Hello,

We sell flavoured syrups to cafés in one-litre bottles. Staff now pour by eye, so drinks vary. We want a hand-pressed dispenser pump that screws onto our bottle and gives 8 ml, within 10%, at each full press. We need 1,000,000 a year, at a factory cost below 50 euro cents each.

The bottle has a 28/410 neck: thread 27.1 to 27.6 mm outside, 24.7 to 25.2 mm at the root, pitch 4.23 mm, finish 17.9 mm high, bore at least 20.5 mm. It is 90 mm across and 165 mm deep from rim to floor. Some customers have shorter bottles and must be able to adapt the pump with scissors. A cup stands beside the bottle, so the outlet must be at least 70 mm from the bottle's centre, and must point any way round.

A busy bar presses it 100 times a day. A slow press should take no more than 50 N, and the pump must return by itself with syrup up to 0.2 Pa s. People also lean on it: allow 100 N on top and 20 N down on the end of the spout. Everything wetted must be food grade and stand rinsing with water at 50 °C.

For shipping, it may stand no more than 35 mm above the bottle's rim and weigh no more than 45 g. It must stay shut with the bottle on its side. Staff open it by hand, without tools; if it turns, with less than 1 N m.

Our manufacturer does injection and blow moulding (side slides, but no unscrewing cores), extrusion, thermoforming, machining, stamping, wire forming, welding, printing and automatic assembly, and buys catalogue parts.

Regards,
Purchasing

# The design

**What the bottle and the hand allow**

The neck limits anything that enters the bottle to 20.5 mm. The carton leaves 35 mm above the rim. The load cases are 100 N on the pad, 20 N at the spout's end, and pressure in the chamber, both from pressing and from closing a full pump.

**Getting 8 ml through a 20.5 mm neck**

1. **The chamber hangs inside the bottle.** Above the rim, a 25 mm bore, about as wide as the bottle's rim, needs a 16 mm stroke. With a 14 mm head, that leaves under 5 mm of the 35 mm for piston and valves. A wider bore needs a stronger spring for the same suction.

2. **The bore is 17.5 mm at mid-stroke.** A 1 mm wall brings the barrel to 19.7 mm at its widest, which passes the neck. The area is 240.5 mm², so a stroke of 33.1 to 34.5 mm sweeps 8.0 to 8.3 ml. A 14 mm bore would need 52 mm of hand travel and a longer barrel.

3. **The return spring stands in the syrup, under the piston.** Its solid length is about 14 coils × 1.2 = 16.8 mm. Outside, between head and collar, that would raise the locked pump from 29 to about 46 mm. Inside it must be stainless: 1.2 mm wire, 15 mm outside, 72 mm free, 11 active coils. It gives 10 N raised, about 32 N at full stroke and 34 N locked.

4. **Two loose glass balls are the valves,** 8 mm at the inlet and 6 mm at the outlet, each lifting 2.5 mm from a cone. Sprung valves would add parts and use up suction, and 10 N over 240 mm² gives only 0.4 bar before friction.

5. **The piston is soft LDPE with two lips.** The lower seals the press, the upper the suction. They are 17.7 mm across in a bore with 0.1° of draft, so they stay 0.10 to 0.27 mm tight.

**Shut on its side, open by hand**

6. **The head screws down for shipping.** A separate clip on a raised head would leave it 67 mm above the rim. A two-start thread of 5 mm lead frees the head in three quarters of a turn and holds the spring's 34 N. Closing a full pump at 6 bar adds 0.6 MPa on the 207 mm² of piston round the post, so the lock must hold about 160 N. Two ribs on the head click past teeth on the collar, so it can't work loose in the carton.

7. **Locking closes both paths with plugs,** since balls may leave their seats when the bottle lies down. The hub's tip enters a soft gland and shuts the air path. The piston's sleeve slides 1 mm onto a post and shuts the syrup path. Both are 0.3 mm tight on the diameter. I allow about 0.8 mm of that overlap for moulding scatter, detent play and creep.

8. **Air replaces the syrup** through the 0.2 mm gap round the stem and a 1.5 mm hole in the barrel, above the piston's highest place. At rest a cone on the stem closes this path. A flat flange, then 0.2 mm below the gland's end, catches a plunger that springs up, so the cone isn't driven into the soft gland.

**Reaching the cup**

9. **The outlet is 77 mm from the axis.** The arm is a channel, open below, round a spout tube. Its section modulus near the pad is about 80 mm³, so 20 N × 62 mm gives about 15 MPa, half of PP's yield.

10. **The nozzle is a separate piece.** The spout's bore needs a core 65 mm long, drawn out at the arm's end. The nozzle closes that end and turns the flow down.

11. **The cap turns freely** between flange and collar, so the pump can be tightened with the spout facing any way. Once unlocked, the head turns all round too.

**What 50 cents and a million a year decide**

12. **Joints are pressed or snapped.** This avoids screws, glue and welding stations. PP serves for the stiff mouldings and LDPE for the soft ones; walls of 1 to 1.4 mm in the barrel and the head's shell keep mass and cooling time down.

13. **The cap's thread is cut after moulding.** The moulds can't unscrew a core, and stripping a thread 1.25 mm deep would stretch the 25.3 mm bore by 10%. Chasing it costs an estimated 4 cents, the one costly step I accept.

**Making the pieces**

- Cylinder: PP, moulded with a long bore core. An unbroken ring of steel forms the gasket's seat, so no seam crosses it.
- Head: PP, moulded with a spout core and two slides for the thread.
- Nozzle: PP, moulded with one slide for spigot and bore.
- Stem: PP, moulded lying down, with two cores meeting under the outlet seat.
- Collar: PP. Each thread start covers under half a turn, so it draws straight, and the ramped bead strips.
- Cage: PP, from two halves that shut on each other through the ports.
- Piston and gland: LDPE, parted away from the seals.
- Cap: PP, moulded with a plain bore, then chased.
- Dip tube: LDPE, extruded and sawn, with a slanted foot.
- Gasket: PE foam, die cut.
- Spring: coiled and passivated.
- Bought: the two glass balls.

**Putting it together**

1. Stand the cylinder up; drop in the inlet ball, press in the cage, drop in the spring.
2. Lay the cap over the neck, onto the flange.
3. Aside, press the nozzle into the head, screw on the collar until it clicks, and push the gland onto the hub.
4. Aside, press the stem onto the piston, drop in the outlet ball, and press on the head with the stem backed by a fixture.
5. Push this plunger into the barrel until the collar snaps onto the neck, its keys in the notches.
6. Push on the gasket, then the dip tube. The pump is already locked.

**Check against the brief**

- Dose 8 ml ± 10%: to be tested with syrup. The swept volume, 8.0 to 8.3 ml at nominal sizes, lies inside the 7.2 to 8.8 ml allowed.
- Neck: met at nominal sizes. Barrel 19.7 mm in a bore of at least 20.5 mm; cap thread 27.8 mm over the bottle's 27.6 mm, and 25.3 mm over its 25.2 mm root. The cap's tolerance must keep that last size above 25.2 mm. The cap reaches under 15 mm down the 17.9 mm finish.
- Bottle depth: met for the 165 mm bottle. The tube ends about 2 mm above the floor. Its slanted foot leaves roughly 10 mm of syrup. Shorter bottles stay open: the tube can be trimmed, but its socket ends 120 mm below the rim. The buyer must tell us the least depth.
- Outlet at least 70 mm out, any way round: met, 77 mm.
- Slow press below 50 N: to be tested. I estimate 38 to 42 N, of which the lips take 6 to 10 N. A brisk press at 1 bar adds 24 N.
- Return with 0.2 Pa s: to be tested, above all near the top, where the spring has only 10 N. If the lips still take 6 to 10 N there, little or nothing is left to draw syrup. Their drag at the top must be worked out first, and the spring strengthened or the lips eased if it is too high.
- 100 N on the pad: to be tested. Even with the outlet blocked it makes at most 100 / 240.5 = 0.42 MPa, and the barrel is meant for 0.6 MPa (5.3 MPa in its wall).
- 20 N on the spout's end: to be tested. The arm is strong enough, but the soft gland must take the tilt.
- 100 presses a day: lip wear to be tested.
- Food grade and 50 °C rinsing: grades to be certified, seals to be tested warm.
- Height at most 35 mm: met, 29 mm.
- Mass at most 45 g: met, 37 g.
- Shut on its side: to be tested, including after long storage.
- Opening below 1 N m: to be tested; I estimate 0.5 to 0.85 N m.
- Cost below 50 cents: not costed. Decision 12 and the bought balls serve it, but a full costing is due before release.
- 1,000,000 a year: not shown. Mould cavities, cycle times and assembly rate have to be worked out.

**Weak spots**

- The locked spring is 17.8 mm long, 1 mm off solid. Moulding scatter can reduce that to an estimated 0.7 mm.
- Scatter can also take the lips below 0.1 mm of tightness at the top of the stroke. This one I can't accept yet: the tolerances of bore and lips must be worked out, and the lips widened if they can leak.
- The collar's keys must be lined up on the assembly line.
- A dry pump that is let go at unlocking strikes the soft gland with the stem's flange and may mark it. First samples must be checked for this.

**Open points**

- Locking a full pump pushes syrup out of the spout until the post closes, and then relies on trapped air as a cushion. With no air I estimate over 10 bar and up to 1.7 N m, beyond the 6 bar I design for; if the lock gave way, the spring would throw the head up. Safe locking of a full pump is therefore missed. Before release the chamber must get a relief into the bottle, which the model that follows lacks. It must stay shut at the 1 bar of a brisk press and open below 6 bar. Its place has to be worked out, as the barrel's widest part leaves only 0.4 mm a side in the neck, and so has a closing force that lasts as the plastic creeps. First samples must be locked after long use.

design.py (build123d, millimetres) builds the pieces and their assembly, and ends with product, the parts list, where each made piece names the folder of its shop programs. Its other words: bodies: what moves as one, the first standing still; joins: how the copies of a body hold; joints: a tree, each at 0 in the pose drawn; after: joints that move first; holds_by: the pair that keeps a setting, or hand, or load; flexible: thin and springy; stops: copies that meet at the end of a range; followers: pushed along until they touch; springs: their two ends; order: each copy with the way it comes from, and how far; show: about six seconds of the product at work; stands: false if it is held, hung or bolted down; mounted: what a wall, door or bench holds; limbs: a latch, tab or flap that bends as part of its piece; yearly: how many are made in a year; spec: the ratings, loads, sizes and flows of such a product; lead: screwed in along its way.

FILE: design.py
"""Syrup pump, 8 ml, for a 28/410 bottle neck."""
from math import copysign, radians, sin, sqrt, tan

from build123d import *


DRAFT, LONG_DRAFT = 1, 0.6  # degrees; the second on long cores
WALL = 1.2
PLAY = 0.2  # a side, where pieces run in each other or must click home
GRIP = 0.2  # interference on the diameter, where two mouldings seal on each other
SOFT_GRIP = 0.3  # the same where one of them is of soft LDPE
RISE = 38  # of the plunger, from locked to raised

# Dip tube
TUBE_D, TUBE_WALL, TUBE_SHOWS, TUBE_SLANT, TUBE_FACING = 13.5, 1, 38.5, 35, -110
TUBE_IN, RING = 15, 0.1  # depth in the socket, and the ring there that bites the tube

# Cylinder: heights from the barrel's underside
BARREL_D, SOCKET_D, SOCKET_L = 19.5, 15.5, 21
BORE, BORE_Z, BARREL_DRAFT = 17.5, 42, 0.1  # at mid-stroke; with this draft the lips stay 0.1 to 0.3 tight
FLANGE_D, FLANGE_Z, FLANGE_T = 25, 100, 1.5  # passes the cap's thread
GATE_FLAT = 0.6  # depth of a flat on the flange's rim, which keeps the gate's stub clear of the cap
NECK_D, NECK_BORE, NECK_H = 21.8, 19.6, 10
BEAD, BEAD_Z = 0.4, 105.5  # the collar snaps under it; 45 degree backs let the collar strip from its core
KEYS, KEY_W, KEY_H = 4, 2, 2
VENT_D, VENT_Z = 1.5, 95
GASKET_D, GASKET_BORE, GASKET_T = 25, 19, 1.5

# Ball valves
SEAT_ANGLE, LIFT = 40, 2.5  # half the cone's angle
INLET_BALL, INLET_HOLE, INLET_MOUTH = 8, 5.5, 9.2
OUTLET_BALL, OUTLET_HOLE, OUTLET_MOUTH = 6, 4.2, 9.2

# Cage, and its post that shuts the piston's bore when the pump is locked
CAGE_D, CAGE_SEAT, FINS, FIN_H = 17, 4, 4, 11
POST_D, POST_BORE, POST_TIP, OVERTRAVEL = 8.6, 6.2, 0.8, 0.5
POST_SHUT = 1  # the piston's sleeve slides so far onto the post, and stays on it as barrel and stem creep

# Spring and piston
SPRING_D, WIRE, LIP_Z = 15, 1.2, 21
COILS, SPRING_FREE = 11, 72  # 10 N raised and 34 N locked; too stout to buckle
LIP_D, LIP_T, WAIST_D, SKIRT_L, WEB_T, CUP_L = 17.7, 0.7, 17.25, 5, 1.6, 5.4
PLUG_D, PLUG_L = 12, 7

# Stem
STEM_D, STEM_BORE, FOOT_D, SEAT_DEPTH = 12, 8, 14.6, 5
STOP_D, STOP_T = 16, 1.4  # its stop flange
BARB, BARB_L = 0.24, 1.6  # a bead in the hub snaps into the stem's groove

# Cap: heights from its rim
CAP_D, CAP_H, CAP_WAIST, CAP_WAIST_Z, CAP_TOP_D = 32, 18.5, 31.5, 10, 29.2
CAP_RIBS, RIB_R, RIB_CREST_D, RIB_Z, RIB_L, RIB_LEAN = 24, 0.9, 32, 8.5, 10, 1.7
CAP_T, CAP_HOLE = 1.3, 22.8
THREAD_T, THREAD_E, PITCH = 27.8, 25.4, 4.23  # 28/410 closure (SPI)
GROOVE_W, THREAD_FLANK = 1.8, 30  # SPI style L: the groove's width at its root
THREAD_Z, THREAD_END = 4, 13.6  # chased in a plain bore, as this shop's moulds can't unscrew a core

# Collar: heights from its top
COLLAR_D, COLLAR_TOP_D, COLLAR_H, COLLAR_FOOT_D, COLLAR_FOOT_H = 26.2, 25.4, 10, 27, 1.8
FLUTES, FLUTE_R, FLUTE_DEPTH = 24, 2, 0.35
COLLAR_T = 1.6
GLAND_SEAT, SLEEVE_L, SLEEVE_SEAT = 6.6, 13, 0.5  # the gland under it

# Screw-down lock: a two-start thread on the hub, whose tip plugs the gland and shuts the vent
HUB_D, HUB_L, HUB_STEP, SEAL_D, SEAL_L = 14.8, 9, 4, 14.6, 1.8
LOCK_D, LOCK_LEAD, LOCK_CREST, LOCK_FLANK = 17.2, 5, 0.65, 25
HUB_ARC, COLLAR_ARC, UNLOCK = 240, 165, 270  # degrees of each start, and the turn that frees the head

# Its detent: a rib on each of two tabs of the head clicks past a tooth on the collar, 0.3 N m either way
DETENT, DETENT_H, DETENT_TIP, DETENT_FLANK, DETENT_ANGLE = 0.7, 2, 0.5, 55, 10
TAB_W, TAB_SLOT = 11, 1.4

# Head: heights from the collar's top
PAD_D, PAD_RIM, PAD_TOP, EDGE_R, BLEND_R = 30.6, 1, 14, 2.4, 13
ARM_W, ARM_TOP, ARM_LOW, TIP_W, TIP_LOW, SEAM_X = 14, 12, 3, 13, 4, -67
CROWN_X, RIM_X = (-23, -7), (-19, -14)  # where the pad's top and rim run into the arm
SPOUT_D, END_WALL = 8, 3
HEAD_T, SPOUT_BORE, RING_D, RING_BORE, STUD_D = 1.4, 6, 24, 21.6, 2.4

# Nozzle
NOZZLE_L, NOSE_R, OUTLET_X, OUTLET_D, OUTLET_L = 14.5, 5, 10, 5.5, 1.6
SPIGOT_L, NOZZLE_BORE, OUTLET_BORE = 9, 4.2, 3.5
CATCH, CATCH_X, CATCH_L, CATCH_W = 0.4, 2, 2, 3.4  # a barb under the spigot holds the nozzle in and upright


def ball_over(mouth, ball):
    """Height of a seated ball's centre over the mouth of its cone."""
    return ball / 2 / sin(radians(SEAT_ANGLE)) - mouth / 2 / tan(radians(SEAT_ANGLE))


def seat_depth(mouth, hole):
    return (mouth - hole) / 2 / tan(radians(SEAT_ANGLE))


# The stack, from the barrel's underside
FLANGE_TOP = FLANGE_Z + FLANGE_T
NECK_TOP = FLANGE_TOP + NECK_H
CAP_Z = FLANGE_TOP + CAP_T - CAP_H
COLLAR_Z = NECK_TOP + PLAY + COLLAR_T
INLET_Z = WALL + ball_over(INLET_MOUTH, INLET_BALL)
CAGE_H = INLET_Z + LIFT + sqrt(INLET_BALL**2 - POST_BORE**2) / 2
SPRING_Z = WALL + CAGE_H
SPRING_L = LIP_Z + SKIRT_L - SPRING_Z
STEM_Z = LIP_Z + SKIRT_L + WEB_T
STEM_L = COLLAR_Z + HUB_STEP - STEM_Z
STOP_Z = COLLAR_Z - SLEEVE_L + SLEEVE_SEAT + PLAY - RISE - STEM_Z
LAND_Z = STOP_Z - SLEEVE_SEAT - 2 * PLAY  # the stop flange's face, just clear of the sleeve's end when the cone is seated
OUTLET_Z = STEM_Z + STEM_L - SEAT_DEPTH + ball_over(OUTLET_MOUTH, OUTLET_BALL)
LOCK_BORE, LOCK_ROOT, WELL = HUB_D + 2 * PLAY, LOCK_D + 2 * PLAY, COLLAR_T + KEY_H
# Depth of the hub's thread under the collar's top, with the flanks touching
LOCK_DEPTH = LOCK_LEAD * UNLOCK / 360 + LOCK_CREST + (LOCK_D - LOCK_BORE) / 2 * tan(radians(LOCK_FLANK))
SPOUT_Z = (ARM_TOP + TIP_LOW) / 2
TUBE_L = TUBE_SHOWS + TUBE_IN
TUBE_Z = TUBE_D / 2 * tan(radians(TUBE_SLANT))
BASE = TUBE_Z + TUBE_SHOWS + SOCKET_L
UP = (Align.CENTER, Align.CENTER, Align.MIN)
DOWN = (Align.CENTER, Align.CENTER, Align.MAX)


def profile(*points):
    """Half a section of a round piece, through corners (diameter, height) or (diameter, height, radius)."""
    with BuildSketch(Plane.XZ) as section:
        Polygon(*[(d / 2, z) for d, z, *_ in points], align=None)
        for d, z, radius in (point for point in points if len(point) == 3):
            fillet(section.vertices().sort_by_distance((d / 2, z))[0], radius)
    return section.sketch


def taper(length, angle=LONG_DRAFT):
    """What a draft adds to a diameter over that length."""
    return 2 * length * tan(radians(angle))


def pin(d, length):
    """A cone along Z that narrows from d by the draft of a long core."""
    with BuildPart() as cone:
        Cone(d / 2, (d - taper(length)) / 2, length, align=UP)
    return cone.part


def trapezoid(crest_d, root_d, crest, flank):
    """Section of a thread: so wide at its crest, with flanks at that angle."""
    half = crest / 2 + abs(root_d - crest_d) / 2 * tan(radians(flank))
    return profile((crest_d, -crest / 2), (root_d, -half), (root_d, half), (crest_d, crest / 2))


def helical(section, lead, angle):
    """That section, wound right-handed from the X axis through the angle."""
    with BuildPart() as wound:
        with BuildLine():
            Helix(lead, lead * angle / 360, section.face().center().X)
        sweep(section, is_frenet=True)
    return wound.part


def tooth(tip_d, root_d):
    """Plan of one half of the detent, on the X axis."""
    flank = DETENT + PLAY
    knee, half = tip_d / 2 + copysign(flank, root_d - tip_d), DETENT_TIP / 2 + flank / tan(radians(DETENT_FLANK))
    side = [(tip_d / 2, DETENT_TIP / 2), (knee, half), (root_d / 2, half)]
    with BuildSketch() as plan:
        Polygon(*side, *[(x, -y) for x, y in reversed(side)], align=None)
    return plan.sketch


def barrel(d, z):
    """What a diameter of the barrel comes to at that height."""
    return d + taper(z - BORE_Z, BARREL_DRAFT)


def neck_bore(z):
    return NECK_BORE + taper(z - COLLAR_Z + GLAND_SEAT, DRAFT)


def make_cylinder():
    """Barrel with tube socket, flange and beaded neck."""
    seat, cage, gland = WALL - seat_depth(INLET_MOUTH, INLET_HOLE), CAGE_D - GRIP - taper(CAGE_SEAT), COLLAR_Z - GLAND_SEAT
    shoulder, socket, step = TUBE_IN - SOCKET_L, TUBE_D - GRIP, TUBE_D - 2 * TUBE_WALL
    with BuildPart() as cylinder:
        revolve(profile(
            (0, -SOCKET_L), (SOCKET_D, -SOCKET_L, 0.3), (SOCKET_D + taper(SOCKET_L), 0, 0.5), (barrel(BARREL_D, 0), 0, 0.8),
            (barrel(BARREL_D, FLANGE_Z), FLANGE_Z), (FLANGE_D, FLANGE_Z + 0.15), (FLANGE_D, FLANGE_TOP - 0.1), (NECK_D, FLANGE_TOP),
            (NECK_D, BEAD_Z), (NECK_D + 2 * BEAD, BEAD_Z + BEAD), (NECK_D + 2 * BEAD, BEAD_Z + 1), (NECK_D, BEAD_Z + 2.5),
            (NECK_D, NECK_TOP), (0, NECK_TOP)), Axis.Z)
        # Inlet seat, seat for the cage, bore, a lead-in for the piston's lips, and the step for the gland
        revolve(profile(
            (0, seat - WALL), (INLET_HOLE, seat - WALL), (INLET_HOLE, seat), (INLET_MOUTH, WALL),
            (cage, WALL), (cage + taper(CAGE_SEAT), WALL + CAGE_SEAT), (barrel(BORE, SPRING_Z), SPRING_Z), (barrel(BORE, FLANGE_Z), FLANGE_Z, 3),
            (NECK_BORE - 1, gland), (NECK_BORE, gland), (neck_bore(NECK_TOP), NECK_TOP), (0, NECK_TOP)), Axis.Z, mode=Mode.SUBTRACT)
        # Socket for the dip tube: a ring at the mouth, then a taper that grips tighter toward the shoulder
        revolve(profile(
            (0, -SOCKET_L), (TUBE_D + 0.2, -SOCKET_L), (socket - 2 * RING, 1.5 - SOCKET_L), (socket, 2 - SOCKET_L),
            (socket - taper(TUBE_IN), shoulder), (step, shoulder),
            (step - taper(-shoulder), -0.6), (INLET_MOUTH + 0.6, -0.6), (INLET_HOLE + WALL, seat - WALL), (0, seat - WALL)),
            Axis.Z, mode=Mode.SUBTRACT)
        with Locations((0, 0, NECK_TOP)), PolarLocations(NECK_BORE / 2, KEYS):  # notches for the collar's keys
            Box(2 * KEY_W, KEY_W + 2 * PLAY, KEY_H + PLAY, align=DOWN, mode=Mode.SUBTRACT)
        with Locations((FLANGE_D / 2, 0, FLANGE_Z)):  # flat for the gate
            Box(2 * GATE_FLAT, FLANGE_D, FLANGE_T, align=UP, mode=Mode.SUBTRACT)
        with Locations(Plane.XZ * Pos(0, VENT_Z)):  # vent, above the piston's highest place
            Cylinder(VENT_D / 2, BARREL_D, align=DOWN, mode=Mode.SUBTRACT)
    return cylinder.part


def make_cage():
    """A drum over the inlet ball, pressed into the barrel's floor. The spring stands on it, round the finned post,
    whose shoulder is the plunger's bottom stop."""
    ceiling, shoulder, land = CAGE_H - WALL, LIP_Z - OVERTRAVEL - WALL, LIP_Z + POST_SHUT - SOFT_GRIP / 2 - WALL
    inside, foot, plug = CAGE_D - 2 * WALL, POST_D + taper(shoulder - CAGE_H), POST_BORE + SOFT_GRIP
    coil = SPRING_D - 2 * WIRE
    with BuildPart() as cage:
        revolve(profile(
            (inside, 0), (CAGE_D - 0.8, 0), (CAGE_D, 1.5), (CAGE_D - taper(CAGE_H - 1.5), CAGE_H, 0.3), (foot, CAGE_H),
            (POST_D, shoulder), (plug, shoulder), (plug, land), (plug - 2 * POST_TIP, land + POST_TIP), (0, land + POST_TIP),
            (0, land - 0.4), (plug - 2 * WALL - 0.1, land - 0.4, 0.5), (plug - 2 * WALL, shoulder),
            (POST_BORE - taper(shoulder - CAGE_H), shoulder - 1.6), (POST_BORE, ceiling), (inside - taper(ceiling), ceiling, 0.3)), Axis.Z)
        # The ports run in under the post: the ball stops on the four bars between them, and can't seal the post's bore
        with BuildSketch(Plane.XY.offset(ceiling)):
            Circle(coil / 2)
            with PolarLocations(foot / 2, FINS):
                Rectangle(foot, WALL + 0.2, mode=Mode.SUBTRACT)
        extrude(amount=WALL, mode=Mode.SUBTRACT)
        with BuildSketch(Plane.XY.offset(CAGE_H)), PolarLocations(coil / 2 - PLAY, FINS):  # fins that centre the spring
            Rectangle((coil - POST_D) / 2 + PLAY, WALL, align=(Align.MAX, Align.CENTER))
        extrude(amount=FIN_H, taper=LONG_DRAFT)
        with BuildSketch(Plane.XY.offset(ceiling)), PolarLocations(INLET_BALL / 2 + 2 * PLAY, FINS):  # ribs that guide the ball
            Rectangle((inside - INLET_BALL) / 2, WALL, align=(Align.MIN, Align.CENTER))
        extrude(amount=-ceiling, taper=LONG_DRAFT)
    return cage.part


def make_piston():
    """The lower lip seals the down stroke, the upper one the suction; the plug goes into the stem.
    The sleeve plugs onto the cage's post at the end of the lock; air under the skirt and in the post cushions the syrup shut in."""
    top, high = SKIRT_L + WEB_T, SKIRT_L + WEB_T + CUP_L
    lip, root, plug = LIP_D - 2 * LIP_T, WAIST_D - 1.6, PLUG_D + SOFT_GRIP
    hole = PLUG_D - 2 * WALL
    with BuildPart() as piston:
        revolve(profile(
            (lip, 0), (LIP_D - 0.3, 0), (LIP_D, 0.6), (WAIST_D, SKIRT_L), (WAIST_D, top + 1), (LIP_D, high - 0.6),
            (LIP_D - 0.3, high), (lip, high), (root, top, 0.3), (plug, top), (plug - taper(PLUG_L - 1), top + PLUG_L - 1),
            (PLUG_D - 0.6, top + PLUG_L), (hole, top + PLUG_L), (hole - taper(PLUG_L), top, 0.5), (POST_BORE + taper(top), top, 0.5),
            (POST_BORE, 0), (POST_D - taper(SKIRT_L), 0), (POST_D, SKIRT_L, 0.5), (root, SKIRT_L, 0.3)), Axis.Z)
    return piston.part


def make_stem():
    """Its cone seats in the gland's sleeve and shuts the vent at rest; the flange just below stops a plunger that springs up.
    Its tapered top is pressed and snapped into the head."""
    mouth = STEM_L - SEAT_DEPTH
    seat = mouth - seat_depth(OUTLET_MOUTH, OUTLET_HOLE)
    low, high = STOP_Z - 4.5, seat - 2
    hub, groove = STEM_L - HUB_L - HUB_STEP, STEM_D - 2 * BARB
    with BuildPart() as stem:
        revolve(profile(
            (0, 0), (FOOT_D, 0), (FOOT_D, LAND_Z - STOP_T), (STOP_D, LAND_Z - STOP_T + 0.05), (STOP_D, LAND_Z - 0.05),
            (STEM_D + 2 * (STOP_Z - LAND_Z), LAND_Z), (STEM_D, STOP_Z), (STEM_D, hub),
            (groove, hub + 0.4), (groove, hub + BARB_L - 0.4), (STEM_D, hub + BARB_L),
            (STEM_D - taper(STEM_L - hub - BARB_L - 1), STEM_L - 1), (groove, STEM_L), (0, STEM_L)), Axis.Z)
        # Passage: seat for the piston, tapered bore, outlet seat and the ball's chamber
        revolve(profile(
            (0, 0), (PLUG_D, 0), (PLUG_D - taper(low), low), (STEM_BORE + taper(high - STOP_Z), STOP_Z - 1),
            (STEM_BORE, high, 0.5), (OUTLET_HOLE, seat - 1), (OUTLET_HOLE, seat),
            (OUTLET_MOUTH, mouth), (OUTLET_MOUTH + taper(SEAT_DEPTH), STEM_L), (0, STEM_L)), Axis.Z, mode=Mode.SUBTRACT)
        with BuildSketch(Plane.XY.offset(mouth - 1.8)):  # ribs that guide the ball
            with PolarLocations(OUTLET_BALL / 2 + PLAY, 4):
                Rectangle(2, 1.1, align=(Align.MIN, Align.CENTER))
        extrude(amount=SEAT_DEPTH + 1, taper=DRAFT)
    return stem.part


def cap_blank():
    """The cap without its thread."""
    ceiling, bore = CAP_H - CAP_T, THREAD_E - 0.1
    with BuildPart() as rib:
        Cylinder(RIB_R, RIB_L)
        fillet(rib.edges().filter_by(GeomType.CIRCLE), RIB_R - 0.1)
    with BuildPart() as cap:
        with BuildSketch(Plane.XZ) as section:
            with BuildLine():
                skirt = Line((CAP_D / 2, 0), (CAP_WAIST / 2, CAP_WAIST_Z))
                shoulder = TangentArc(skirt @ 1, (CAP_TOP_D / 2, CAP_H), tangent=skirt % 1)
                Polyline(shoulder @ 1, (0, CAP_H), (0, 0), skirt @ 0)
            make_face()
            fillet(section.vertices().group_by(Axis.Y)[-1].sort_by(Axis.X)[-1], 1)
        revolve(axis=Axis.Z)
        with PolarLocations(RIB_CREST_D / 2 - RIB_R, CAP_RIBS), Locations(Location((0, 0, RIB_Z), (0, -RIB_LEAN, 0))):
            add(rib.part)
        revolve(profile(
            (0, 0), (THREAD_T + 1.2, 0), (THREAD_T + 0.4, 1), (THREAD_T + 0.3, THREAD_Z),
            (bore + taper(ceiling - THREAD_Z), THREAD_Z + 0.8), (bore, ceiling, 0.1),
            (CAP_HOLE + 0.1, ceiling), (CAP_HOLE, CAP_H), (0, CAP_H)), Axis.Z, mode=Mode.SUBTRACT)
    return cap.part


def make_cap():
    """Turns freely between flange and collar; right-hand thread."""
    groove = trapezoid(THREAD_T, THREAD_E - 0.4, GROOVE_W, THREAD_FLANK)
    with BuildPart() as cap:
        add(cap_blank())
        with Locations(*[(0, 0, THREAD_END - turn * PITCH) for turn in (1, 2, 3)]):
            add(helical(groove, PITCH, 360), mode=Mode.SUBTRACT)
    return cap.part


def collar_start(section):
    """That section along one start of the collar's thread, which ends level with the collar's top."""
    return Location((0, 0, -LOCK_LEAD * COLLAR_ARC / 360), (0, 0, UNLOCK - COLLAR_ARC)) * helical(section, LOCK_LEAD, COLLAR_ARC)


def make_collar():
    """Fluted skirt with a snap bead, keyed to the neck; the head screws into its top."""
    foot, bead = COLLAR_FOOT_H - COLLAR_H, BEAD_Z - COLLAR_Z
    room = NECK_D + 2 * BEAD + 0.1
    with BuildPart() as ridge:
        add(collar_start(trapezoid(LOCK_BORE, LOCK_ROOT + 0.4, LOCK_CREST, LOCK_FLANK)))
        split(bisect_by=Plane.XY, keep=Keep.BOTTOM)
    with BuildPart() as collar:
        revolve(profile(
            (NECK_D + 1, -COLLAR_H), (COLLAR_FOOT_D, -COLLAR_H), (COLLAR_FOOT_D - 0.1, foot - 0.5, 0.6), (COLLAR_D, foot),
            (COLLAR_TOP_D, 0, 0.6), (LOCK_ROOT, 0), (LOCK_ROOT + taper(WELL), -WELL), (NECK_BORE - 0.1, -WELL), (NECK_BORE, -COLLAR_T),
            (room - 0.2, -COLLAR_T), (room, bead + (room - NECK_D) / 2), (NECK_D, bead), (NECK_D, bead - 0.6)), Axis.Z)
        with PolarLocations(0, 2):
            add(ridge.part)
        with BuildSketch(), PolarLocations(0, 2, start_angle=90 + DETENT_ANGLE):  # the detent's teeth
            add(tooth(RING_BORE - 2 * PLAY, LOCK_ROOT + 0.2))
        extrude(amount=DETENT_H)
        with BuildSketch(Plane.XY.offset(-COLLAR_T)), PolarLocations((NECK_BORE + room) / 4, KEYS):  # keys
            Rectangle((room - NECK_BORE) / 2 + 0.5, KEY_W)
        extrude(amount=-KEY_H)
        with BuildSketch(Plane.XY.offset(bead + 1)):  # the bead is broken under each key
            with PolarLocations(room / 2, KEYS):
                Rectangle(KEY_W, KEY_W + 2 * PLAY)
            Circle(room / 2 - 0.05, mode=Mode.INTERSECT)
        extrude(amount=-COLLAR_H, mode=Mode.SUBTRACT)
        with Locations((0, 0, foot)), PolarLocations(COLLAR_D / 2 + FLUTE_R - FLUTE_DEPTH, FLUTES, start_angle=180 / FLUTES):
            Cone(FLUTE_R, FLUTE_R + (COLLAR_D - COLLAR_TOP_D) / 2, -foot, align=UP, mode=Mode.SUBTRACT)
    return collar.part


def make_gland():
    """Soft plug that closes the neck under the collar. It guides the stem, and seals on the hub's tip or on the stem's cone."""
    ledge, seal, floor = -LOCK_DEPTH - 0.5, SEAL_L - HUB_L, -HUB_L - 0.5
    guide, seat = STEM_D + 2 * PLAY, SEAL_D - SOFT_GRIP
    with BuildPart() as gland:
        revolve(profile(
            (LOCK_ROOT + 0.1, -WELL), (LOCK_ROOT, ledge, 0.2), (LOCK_BORE, ledge), (seat, seal), (seat - taper(seal - floor), floor),
            (guide + 0.1, floor), (guide, SLEEVE_SEAT - SLEEVE_L), (guide + 2 * SLEEVE_SEAT, -SLEEVE_L),
            (guide + 2 * WALL - 0.1, -SLEEVE_L), (guide + 2 * WALL, floor - WALL, 0.3), (seat + 2 * WALL - 0.1, floor - WALL, 0.3),
            (seat + 2 * WALL, -GLAND_SEAT, 0.5), (NECK_BORE - 0.2, -GLAND_SEAT), (NECK_BORE + SOFT_GRIP, 0.6 - GLAND_SEAT),
            (neck_bore(COLLAR_Z - WELL) + SOFT_GRIP, -WELL)), Axis.Z)
    return gland.part

def rim_side():
    """All that lies above the head's lower edge."""
    with BuildPart() as above:
        with BuildSketch(Plane.XZ):
            with BuildLine():
                Polyline((RIM_X[1], PAD_RIM), (PAD_D, PAD_RIM), (PAD_D, 3 * PAD_TOP), (SEAM_X, 3 * PAD_TOP), (SEAM_X, TIP_LOW), (RIM_X[0], ARM_LOW))
                Spline((RIM_X[0], ARM_LOW), (RIM_X[1], PAD_RIM), tangents=((RIM_X[0] - SEAM_X, ARM_LOW - TIP_LOW), (1, 0)))
            make_face()
        extrude(amount=PAD_D, both=True)
    return above.part

def head_body(inset=0):
    """Pad and arm, running on past the seam; with an inset, the room under them."""
    with BuildPart() as body:
        with BuildSketch(Plane.XY.offset(-1)) as plan:
            Circle(PAD_D / 2 - inset)
            Polygon((0, ARM_W / 2 - inset), (SEAM_X - 5, TIP_W / 2 - inset), (SEAM_X - 5, inset - TIP_W / 2), (0, inset - ARM_W / 2), align=None)
            fillet(plan.vertices().filter_by_position(Axis.X, -PAD_D / 2, -1), BLEND_R + inset)
        extrude(amount=PAD_TOP + 2, taper=DRAFT)
        with BuildSketch(Plane.XZ):
            with BuildLine():
                crown = Spline((CROWN_X[0], ARM_TOP - inset), (CROWN_X[1], PAD_TOP - inset), tangents=((1, 0), (1, 0)))
                Polyline(crown @ 1, (PAD_D, PAD_TOP - inset), (PAD_D, -1), (2 * SEAM_X, -1), (2 * SEAM_X, ARM_TOP - inset), crown @ 0)
            make_face()
        extrude(amount=PAD_D, both=True, mode=Mode.INTERSECT)
        tops = body.faces().filter_by(lambda f: f.normal_at().Z > 0.5)
        rim = [e for e in tops.edges() if tops.edges().count(e) == 1 and e.center().X > SEAM_X]
        fillet(rim, EDGE_R - inset)
    return body.part


def spout_bore():
    return Plane.YZ.offset(SEAM_X) * Pos(0, SPOUT_Z) * pin(SPOUT_BORE, -SEAM_X - STUD_D)


def make_head():
    """Pad and arm, hollow from below, round the spout and the hub."""
    ceiling, root, socket = PAD_TOP - HEAD_T, PAD_TOP - WALL, STEM_D - GRIP
    bead, crest = BARB_L - HUB_L, socket - 2 * BARB
    chamber, stud = STEM_D - 1.6, OUTLET_Z + OUTLET_BALL / 2 + LIFT - COLLAR_Z
    with BuildPart() as room:
        add(head_body(HEAD_T))
        split(bisect_by=Plane.YZ.offset(SEAM_X + END_WALL).rotated((0, 1, 0)))
        with BuildSketch(Plane.YZ):  # the spout's tube
            with BuildLine():
                tube = CenterArc((0, SPOUT_Z), SPOUT_D / 2, 180, 180)
                Polyline(tube @ 1, (SPOUT_D / 2 + 0.15, PAD_TOP), (-SPOUT_D / 2 - 0.15, PAD_TOP), tube @ 0)
            make_face()
        extrude(amount=SEAM_X, mode=Mode.SUBTRACT)
    with BuildPart() as ridge:  # its flat end lands on the collar's thread and ends the working stroke
        with Locations((0, 0, -LOCK_DEPTH)):
            add(helical(trapezoid(LOCK_D, HUB_D - 0.4, LOCK_CREST, LOCK_FLANK), LOCK_LEAD, HUB_ARC))
        split(bisect_by=Plane.XY.offset(-LOCK_DEPTH))
    with BuildPart() as ring:  # seats on the collar when the head is locked; slots free the detent's two tabs
        revolve(profile((RING_BORE, 0), (RING_D, 0), (RING_D + taper(root), root), (RING_BORE - taper(root), root)), Axis.Z)
        with BuildSketch(), GridLocations(TAB_W + TAB_SLOT, 0, 2, 1):
            Rectangle(TAB_SLOT, PAD_D)
        extrude(amount=root, taper=LONG_DRAFT, mode=Mode.SUBTRACT)
        with BuildSketch(), PolarLocations(0, 2, start_angle=90):
            add(tooth(RING_BORE - 2 * PLAY - 2 * DETENT, RING_BORE + 0.6))
        extrude(amount=root, taper=-LONG_DRAFT)
    with BuildPart() as head:
        add(head_body())
        add(rim_side(), mode=Mode.INTERSECT)
        add(room.part, mode=Mode.SUBTRACT)
        revolve(profile(
            (0, -HUB_L), (SEAL_D - 0.6, -HUB_L), (SEAL_D - taper(SEAL_L - 0.6), 0.6 - HUB_L), (SEAL_D, SEAL_L - HUB_L),
            (HUB_D, -LOCK_DEPTH - 0.5), (HUB_D, 0), (LOCK_D, 0), (LOCK_D + taper(root, DRAFT), root), (0, root)), Axis.Z)
        with PolarLocations(0, 2):
            add(ridge.part)
        add(ring.part)
        # Socket for the stem, and the chamber round the stud that limits the outlet ball
        revolve(profile(
            (0, -HUB_L), (STEM_D, -HUB_L), (crest, bead - 0.8), (crest, bead - 0.4), (socket, bead),
            (socket - taper(HUB_STEP - bead - 1), HUB_STEP - 1), (crest, HUB_STEP), (chamber, HUB_STEP),
            (chamber - taper(ceiling - HUB_STEP, DRAFT), ceiling, 0.5), (STUD_D + taper(ceiling - stud, DRAFT), ceiling, 0.4),
            (STUD_D, stud), (0, stud)), Axis.Z, mode=Mode.SUBTRACT)
        add(spout_bore(), mode=Mode.SUBTRACT)
        with Locations((SEAM_X + CATCH_X + CATCH_L / 2, 0, SPOUT_Z)):  # window for the nozzle's barb, ahead of the seal
            Box(CATCH_L + 2 * PLAY, CATCH_W + 2 * PLAY, SPOUT_D, align=DOWN, mode=Mode.SUBTRACT)
    return head.part


def nozzle_bore():
    return Plane.ZY.offset(-SPIGOT_L) * pin(NOZZLE_BORE, SPIGOT_L + NOZZLE_L - 2)


def make_nozzle():
    """Closes the spout and turns the flow down. Its origin is on the spout's axis, at the seam."""
    high = ARM_TOP - TIP_LOW
    crest = SPOUT_BORE + 2 * CATCH
    with BuildPart() as barb:
        revolve(profile((0, CATCH_X), (crest, CATCH_X), (crest, CATCH_X + 0.4), (SPOUT_BORE - 0.2, CATCH_X + CATCH_L),
                        (0, CATCH_X + CATCH_L)), Axis.Z)
        Box(CATCH_W, crest, SPIGOT_L, align=(Align.CENTER, Align.MAX, Align.MIN), mode=Mode.INTERSECT)
    with BuildPart() as nozzle:
        with BuildSketch(Plane.XY.offset(-high / 2)):
            RectangleRounded(2 * NOZZLE_L, TIP_W - 0.1, NOSE_R)
        extrude(amount=high, taper=DRAFT)
        fillet(nozzle.edges().group_by(Axis.Z)[-1], EDGE_R)
        split(bisect_by=Plane.YZ, keep=Keep.BOTTOM)
        with BuildSketch(Plane.YZ):  # cored out on each side of the bore
            RectangleRounded(TIP_W - 2 * WALL - 0.2, high - 2 * WALL, 1.3)
            Rectangle(SPOUT_BORE + 0.4, high, mode=Mode.SUBTRACT)
        extrude(amount=NOSE_R - NOZZLE_L, taper=DRAFT, mode=Mode.SUBTRACT)
        with Locations(Plane.YZ):
            add(pin(SPOUT_BORE + GRIP, SPIGOT_L))
            add(barb.part)
        with Locations((-OUTLET_X, 0, -high / 2)):
            Cylinder(OUTLET_D / 2, OUTLET_L, align=DOWN)
        fillet(nozzle.edges().sort_by(Axis.Z)[0], 0.7)
        add(nozzle_bore(), mode=Mode.SUBTRACT)
        with Locations((-OUTLET_X, 0, -high / 2 - OUTLET_L)):
            add(pin(OUTLET_BORE, high / 2 + OUTLET_L), mode=Mode.SUBTRACT)
    return nozzle.part


def make_gasket():
    with BuildPart() as gasket:
        with BuildSketch():
            Circle(GASKET_D / 2)
            Circle(GASKET_BORE / 2, mode=Mode.SUBTRACT)
        extrude(amount=GASKET_T)
    return gasket.part


def make_dip_tube():
    with BuildPart() as tube:
        with BuildSketch(Plane.XY.offset(TUBE_L)):
            Circle(TUBE_D / 2)
            Circle(TUBE_D / 2 - TUBE_WALL, mode=Mode.SUBTRACT)
        extrude(amount=-TUBE_L - TUBE_D)
        split(bisect_by=Plane(Rot(0, -TUBE_SLANT, 0)))
    return tube.part


def make_spring():
    with BuildPart() as spring:
        with BuildSketch():
            Circle(SPRING_D / 2)
            Circle(SPRING_D / 2 - WIRE, mode=Mode.SUBTRACT)
        extrude(amount=SPRING_L)
    return spring.part


def make_ball(d):
    with BuildPart() as ball:
        Sphere(d / 2)
    return ball.part


def at(z, x=0):
    """A point of the pump, at a height over the barrel's underside."""
    return [x, 0, BASE + z]


if __name__ == "__main__":
    assembly = Compound(children=[
        Location(at(0)) * make_cylinder(),  # Cylinder-1
        Location((0, 0, TUBE_Z), (0, 0, TUBE_FACING)) * make_dip_tube(),  # Dip tube-1
        Location(at(FLANGE_Z - GASKET_T)) * make_gasket(),  # Gasket-1
        Location(at(INLET_Z)) * make_ball(INLET_BALL),  # Inlet ball-1
        Location(at(WALL)) * make_cage(),  # Cage-1
        Location(at(SPRING_Z)) * make_spring(),  # Spring-1
        Location(at(LIP_Z)) * make_piston(),  # Piston-1
        Location(at(STEM_Z)) * make_stem(),  # Stem-1
        Location(at(OUTLET_Z)) * make_ball(OUTLET_BALL),  # Outlet ball-1
        Location(at(CAP_Z)) * make_cap(),  # Cap-1
        Location(at(COLLAR_Z)) * make_gland(),  # Gland-1
        Location(at(COLLAR_Z)) * make_collar(),  # Collar-1
        Location(at(COLLAR_Z)) * make_head(),  # Head-1
        Location(at(COLLAR_Z + SPOUT_Z, SEAM_X)) * make_nozzle(),  # Nozzle-1
    ])

Z = [0, 0, 1]
WHITE, NATURAL = "#dedad2 plastic", "#aaa8a0 clear plastic"  # natural PP and LDPE are milky, not clear
STROKE = RISE - LOCK_LEAD
PRESS = [{"move": {"pump": STROKE, "outlet": 0, "inlet": LIFT}, "seconds": 0.8}, {"move": {"inlet": 0, "outlet": LIFT}, "seconds": 0.1},
         {"move": {"pump": 0}, "seconds": 0.9}, {"move": {"outlet": 0}, "seconds": 0.1}]
TAB_X, TAB_Y, TAB_L = TAB_W / 2 + PLAY, RING_BORE / 2 - PLAY, PAD_TOP - EDGE_R
DETENTS = ("back detent", 1), ("front detent", -1)
product = {
    "name": "Syrup pump, 8 ml",
    "yearly": 1000000,
    "pieces": {
        "Cylinder": {"folder": "cylinder", "material": "PP", "finish": NATURAL},
        "Dip tube": {"folder": "dip_tube", "material": "LDPE", "finish": NATURAL, "flexible": True},
        "Gasket": {"folder": "gasket", "material": "foam", "finish": "white plastic"},  # closed-cell PE foam
        "Cage": {"folder": "cage", "material": "PP", "finish": WHITE},
        "Spring": {"folder": "spring", "material": "stainless spring steel 301", "finish": "#55575a stainless steel"},
        "Piston": {"folder": "piston", "material": "LDPE", "finish": WHITE, "flexible": True},
        "Stem": {"folder": "stem", "material": "PP", "finish": WHITE},
        "Cap": {"folder": "cap", "material": "PP", "finish": WHITE},
        "Gland": {"folder": "gland", "material": "LDPE", "finish": WHITE, "flexible": True},
        "Collar": {"folder": "collar", "material": "PP", "finish": WHITE},
        "Head": {"folder": "head", "material": "PP", "finish": WHITE},
        "Nozzle": {"folder": "nozzle", "material": "PP", "finish": WHITE},
        "Inlet ball": {"bought": "glass valve ball 8 mm", "material": "glass", "finish": "clear", "grams": 0.7},
        "Outlet ball": {"bought": "glass valve ball 6 mm", "material": "glass", "finish": "clear", "grams": 0.3},
    },
    "bodies": {
        "barrel": ["Cylinder-1", "Dip tube-1", "Gasket-1", "Cage-1", "Gland-1", "Collar-1"],
        "spring": ["Spring-1"],
        "plunger": ["Piston-1", "Stem-1", "Head-1", "Nozzle-1"],
        "cap": ["Cap-1"],
        "inlet ball": ["Inlet ball-1"],
        "outlet ball": ["Outlet ball-1"],
    },
    "joins": [
        ["Dip tube-1", "Cylinder-1", "press"],
        ["Gasket-1", "Cylinder-1", "press"],
        ["Cage-1", "Cylinder-1", "press"],
        ["Collar-1", "Cylinder-1", "snap"],
        ["Gland-1", "Cylinder-1", "press"],
        ["Piston-1", "Stem-1", "press"],
        ["Stem-1", "Head-1", "press"],
        ["Stem-1", "Head-1", "snap"],  # a shallow ramped bead, not a square catch
        ["Nozzle-1", "Head-1", "press"],
        ["Nozzle-1", "Head-1", "snap"],
    ],
    "joints": [
        # The plunger screws out of the collar, with the spring following it, and then slides. Freed, it also turns all round
        {"name": "lock", "type": "screw", "on": "barrel", "moves": "spring", "at": at(COLLAR_Z), "axis": Z, "pitch": LOCK_LEAD,
         "range": [0, 360], "holds_by": ["Head-1", "Collar-1"]},
        # The stroke ends thread on thread: 33.1 to 34.5 mm, or 8.0 to 8.3 ml, wherever the spout points
        {"name": "pump", "type": "slide", "on": "spring", "moves": "plunger", "at": at(COLLAR_Z), "axis": Z,
         "range": [0, STROKE], "after": {"lock": 360}},
        # On a bottle the cap is a screw that squeezes the gasket by a third; the bottle is left out
        {"name": "cap", "type": "hinge", "on": "barrel", "moves": "cap", "at": at(FLANGE_TOP), "axis": Z},
        # The balls are loose in their guides, and roll as well as lift
        {"name": "inlet", "type": "slide", "on": "barrel", "moves": "inlet ball", "at": at(INLET_Z), "axis": Z,
         "range": [0, LIFT], "holds_by": "load"},
        {"name": "outlet", "type": "slide", "on": "plunger", "moves": "outlet ball", "at": at(OUTLET_Z), "axis": Z,
         "range": [0, LIFT], "holds_by": "load"},
    ],
    "stops": [
        {"joint": "lock", "at": 0, "between": ["Head-1", "Collar-1"]},
        {"joint": "pump", "at": STROKE, "between": ["Stem-1", "Gland-1"]},
        {"joint": "inlet", "at": 0, "between": ["Inlet ball-1", "Cylinder-1"]},
        {"joint": "inlet", "at": LIFT, "between": ["Inlet ball-1", "Cage-1"]},
        {"joint": "outlet", "at": 0, "between": ["Outlet ball-1", "Stem-1"]},
        {"joint": "outlet", "at": LIFT, "between": ["Outlet ball-1", "Head-1"]},
    ],
    "limbs": [{"name": name, "of": "Head-1", "at": [0, side * TAB_Y, BASE + COLLAR_Z + TAB_L], "axis": [side, 0, 0], "range": [0, 4],
               "box": [[-TAB_X, side * TAB_Y - 1.6, -0.1], [TAB_X, side * TAB_Y + 1.6, TAB_L]]} for name, side in DETENTS],
    "followers": [{"joint": name, "between": ["Head-1", "Collar-1"], "toward": -1} for name, _ in DETENTS],
    "springs": [{"copy": "Spring-1", "from": ["barrel", at(SPRING_Z)], "to": ["plunger", at(SPRING_Z + SPRING_L)]}],
    "order": [
        {"put": ["Cylinder-1"]},
        {"put": ["Inlet ball-1"], "from": Z, "travel": 120},
        {"put": ["Cage-1"], "from": Z, "travel": 120},
        {"put": ["Spring-1"], "from": Z, "travel": 120},
        {"put": ["Cap-1"], "from": Z, "travel": 40},
        {"group": "head", "steps": [
            {"put": ["Head-1"]},
            {"put": ["Nozzle-1"], "from": [-1, 0, 0], "travel": 12},
            {"put": ["Collar-1"], "from": [0, 0, -1], "travel": 12, "lead": LOCK_LEAD, "at": at(COLLAR_Z)},
            {"put": ["Gland-1"], "from": [0, 0, -1], "travel": 12}]},
        {"group": "plunger", "steps": [  # on a fixture, which backs the stem while the head is pressed on
            {"put": ["Piston-1"]},
            {"put": ["Stem-1"], "from": Z, "travel": 15},
            {"put": ["Outlet ball-1"], "from": Z, "travel": 15},
            {"put": ["@head"], "from": Z, "travel": 25}]},
        {"put": ["@plunger"], "from": Z, "travel": 100},  # pushed in by the locked head until the collar snaps on
        {"put": ["Gasket-1"], "from": [0, 0, -1], "travel": 125},
        {"put": ["Dip tube-1"], "from": [0, 0, -1], "travel": 20},
    ],
    "show": [{"move": {"lock": 360}, "seconds": 1.2}, *PRESS, *PRESS, {"move": {"lock": 0}, "seconds": 1.2}],
    "stands": False,
    "mounted": ["Cylinder-1"],  # the cap clamps its flange to the bottle
    "spec": {
        "size": [98, 32, 191],
        "grams": 37,
        "loads": [{"on": "Head-1", "newtons": 100, "way": [0, 0, -1], "at": at(COLLAR_Z + PAD_TOP)},
                  {"on": "Head-1", "newtons": 25, "way": [0, 0, -1], "at": at(COLLAR_Z + ARM_TOP, SEAM_X + 1)},
                  {"in": "Cylinder-1", "bar": 6}],  # locked when primed, with a quarter of its air cushion left
        "flows": [{"of": "syrup", "bar": 1, "in": [0, 0, 2 * TUBE_Z + 2], "out": at(COLLAR_Z + SPOUT_Z, SEAM_X - OUTLET_X), "bore": 3,
                   "open": {"lock": 360, "inlet": LIFT, "outlet": LIFT}, "shut": {"lock": 0, "inlet": LIFT, "outlet": LIFT}}],
    },
}
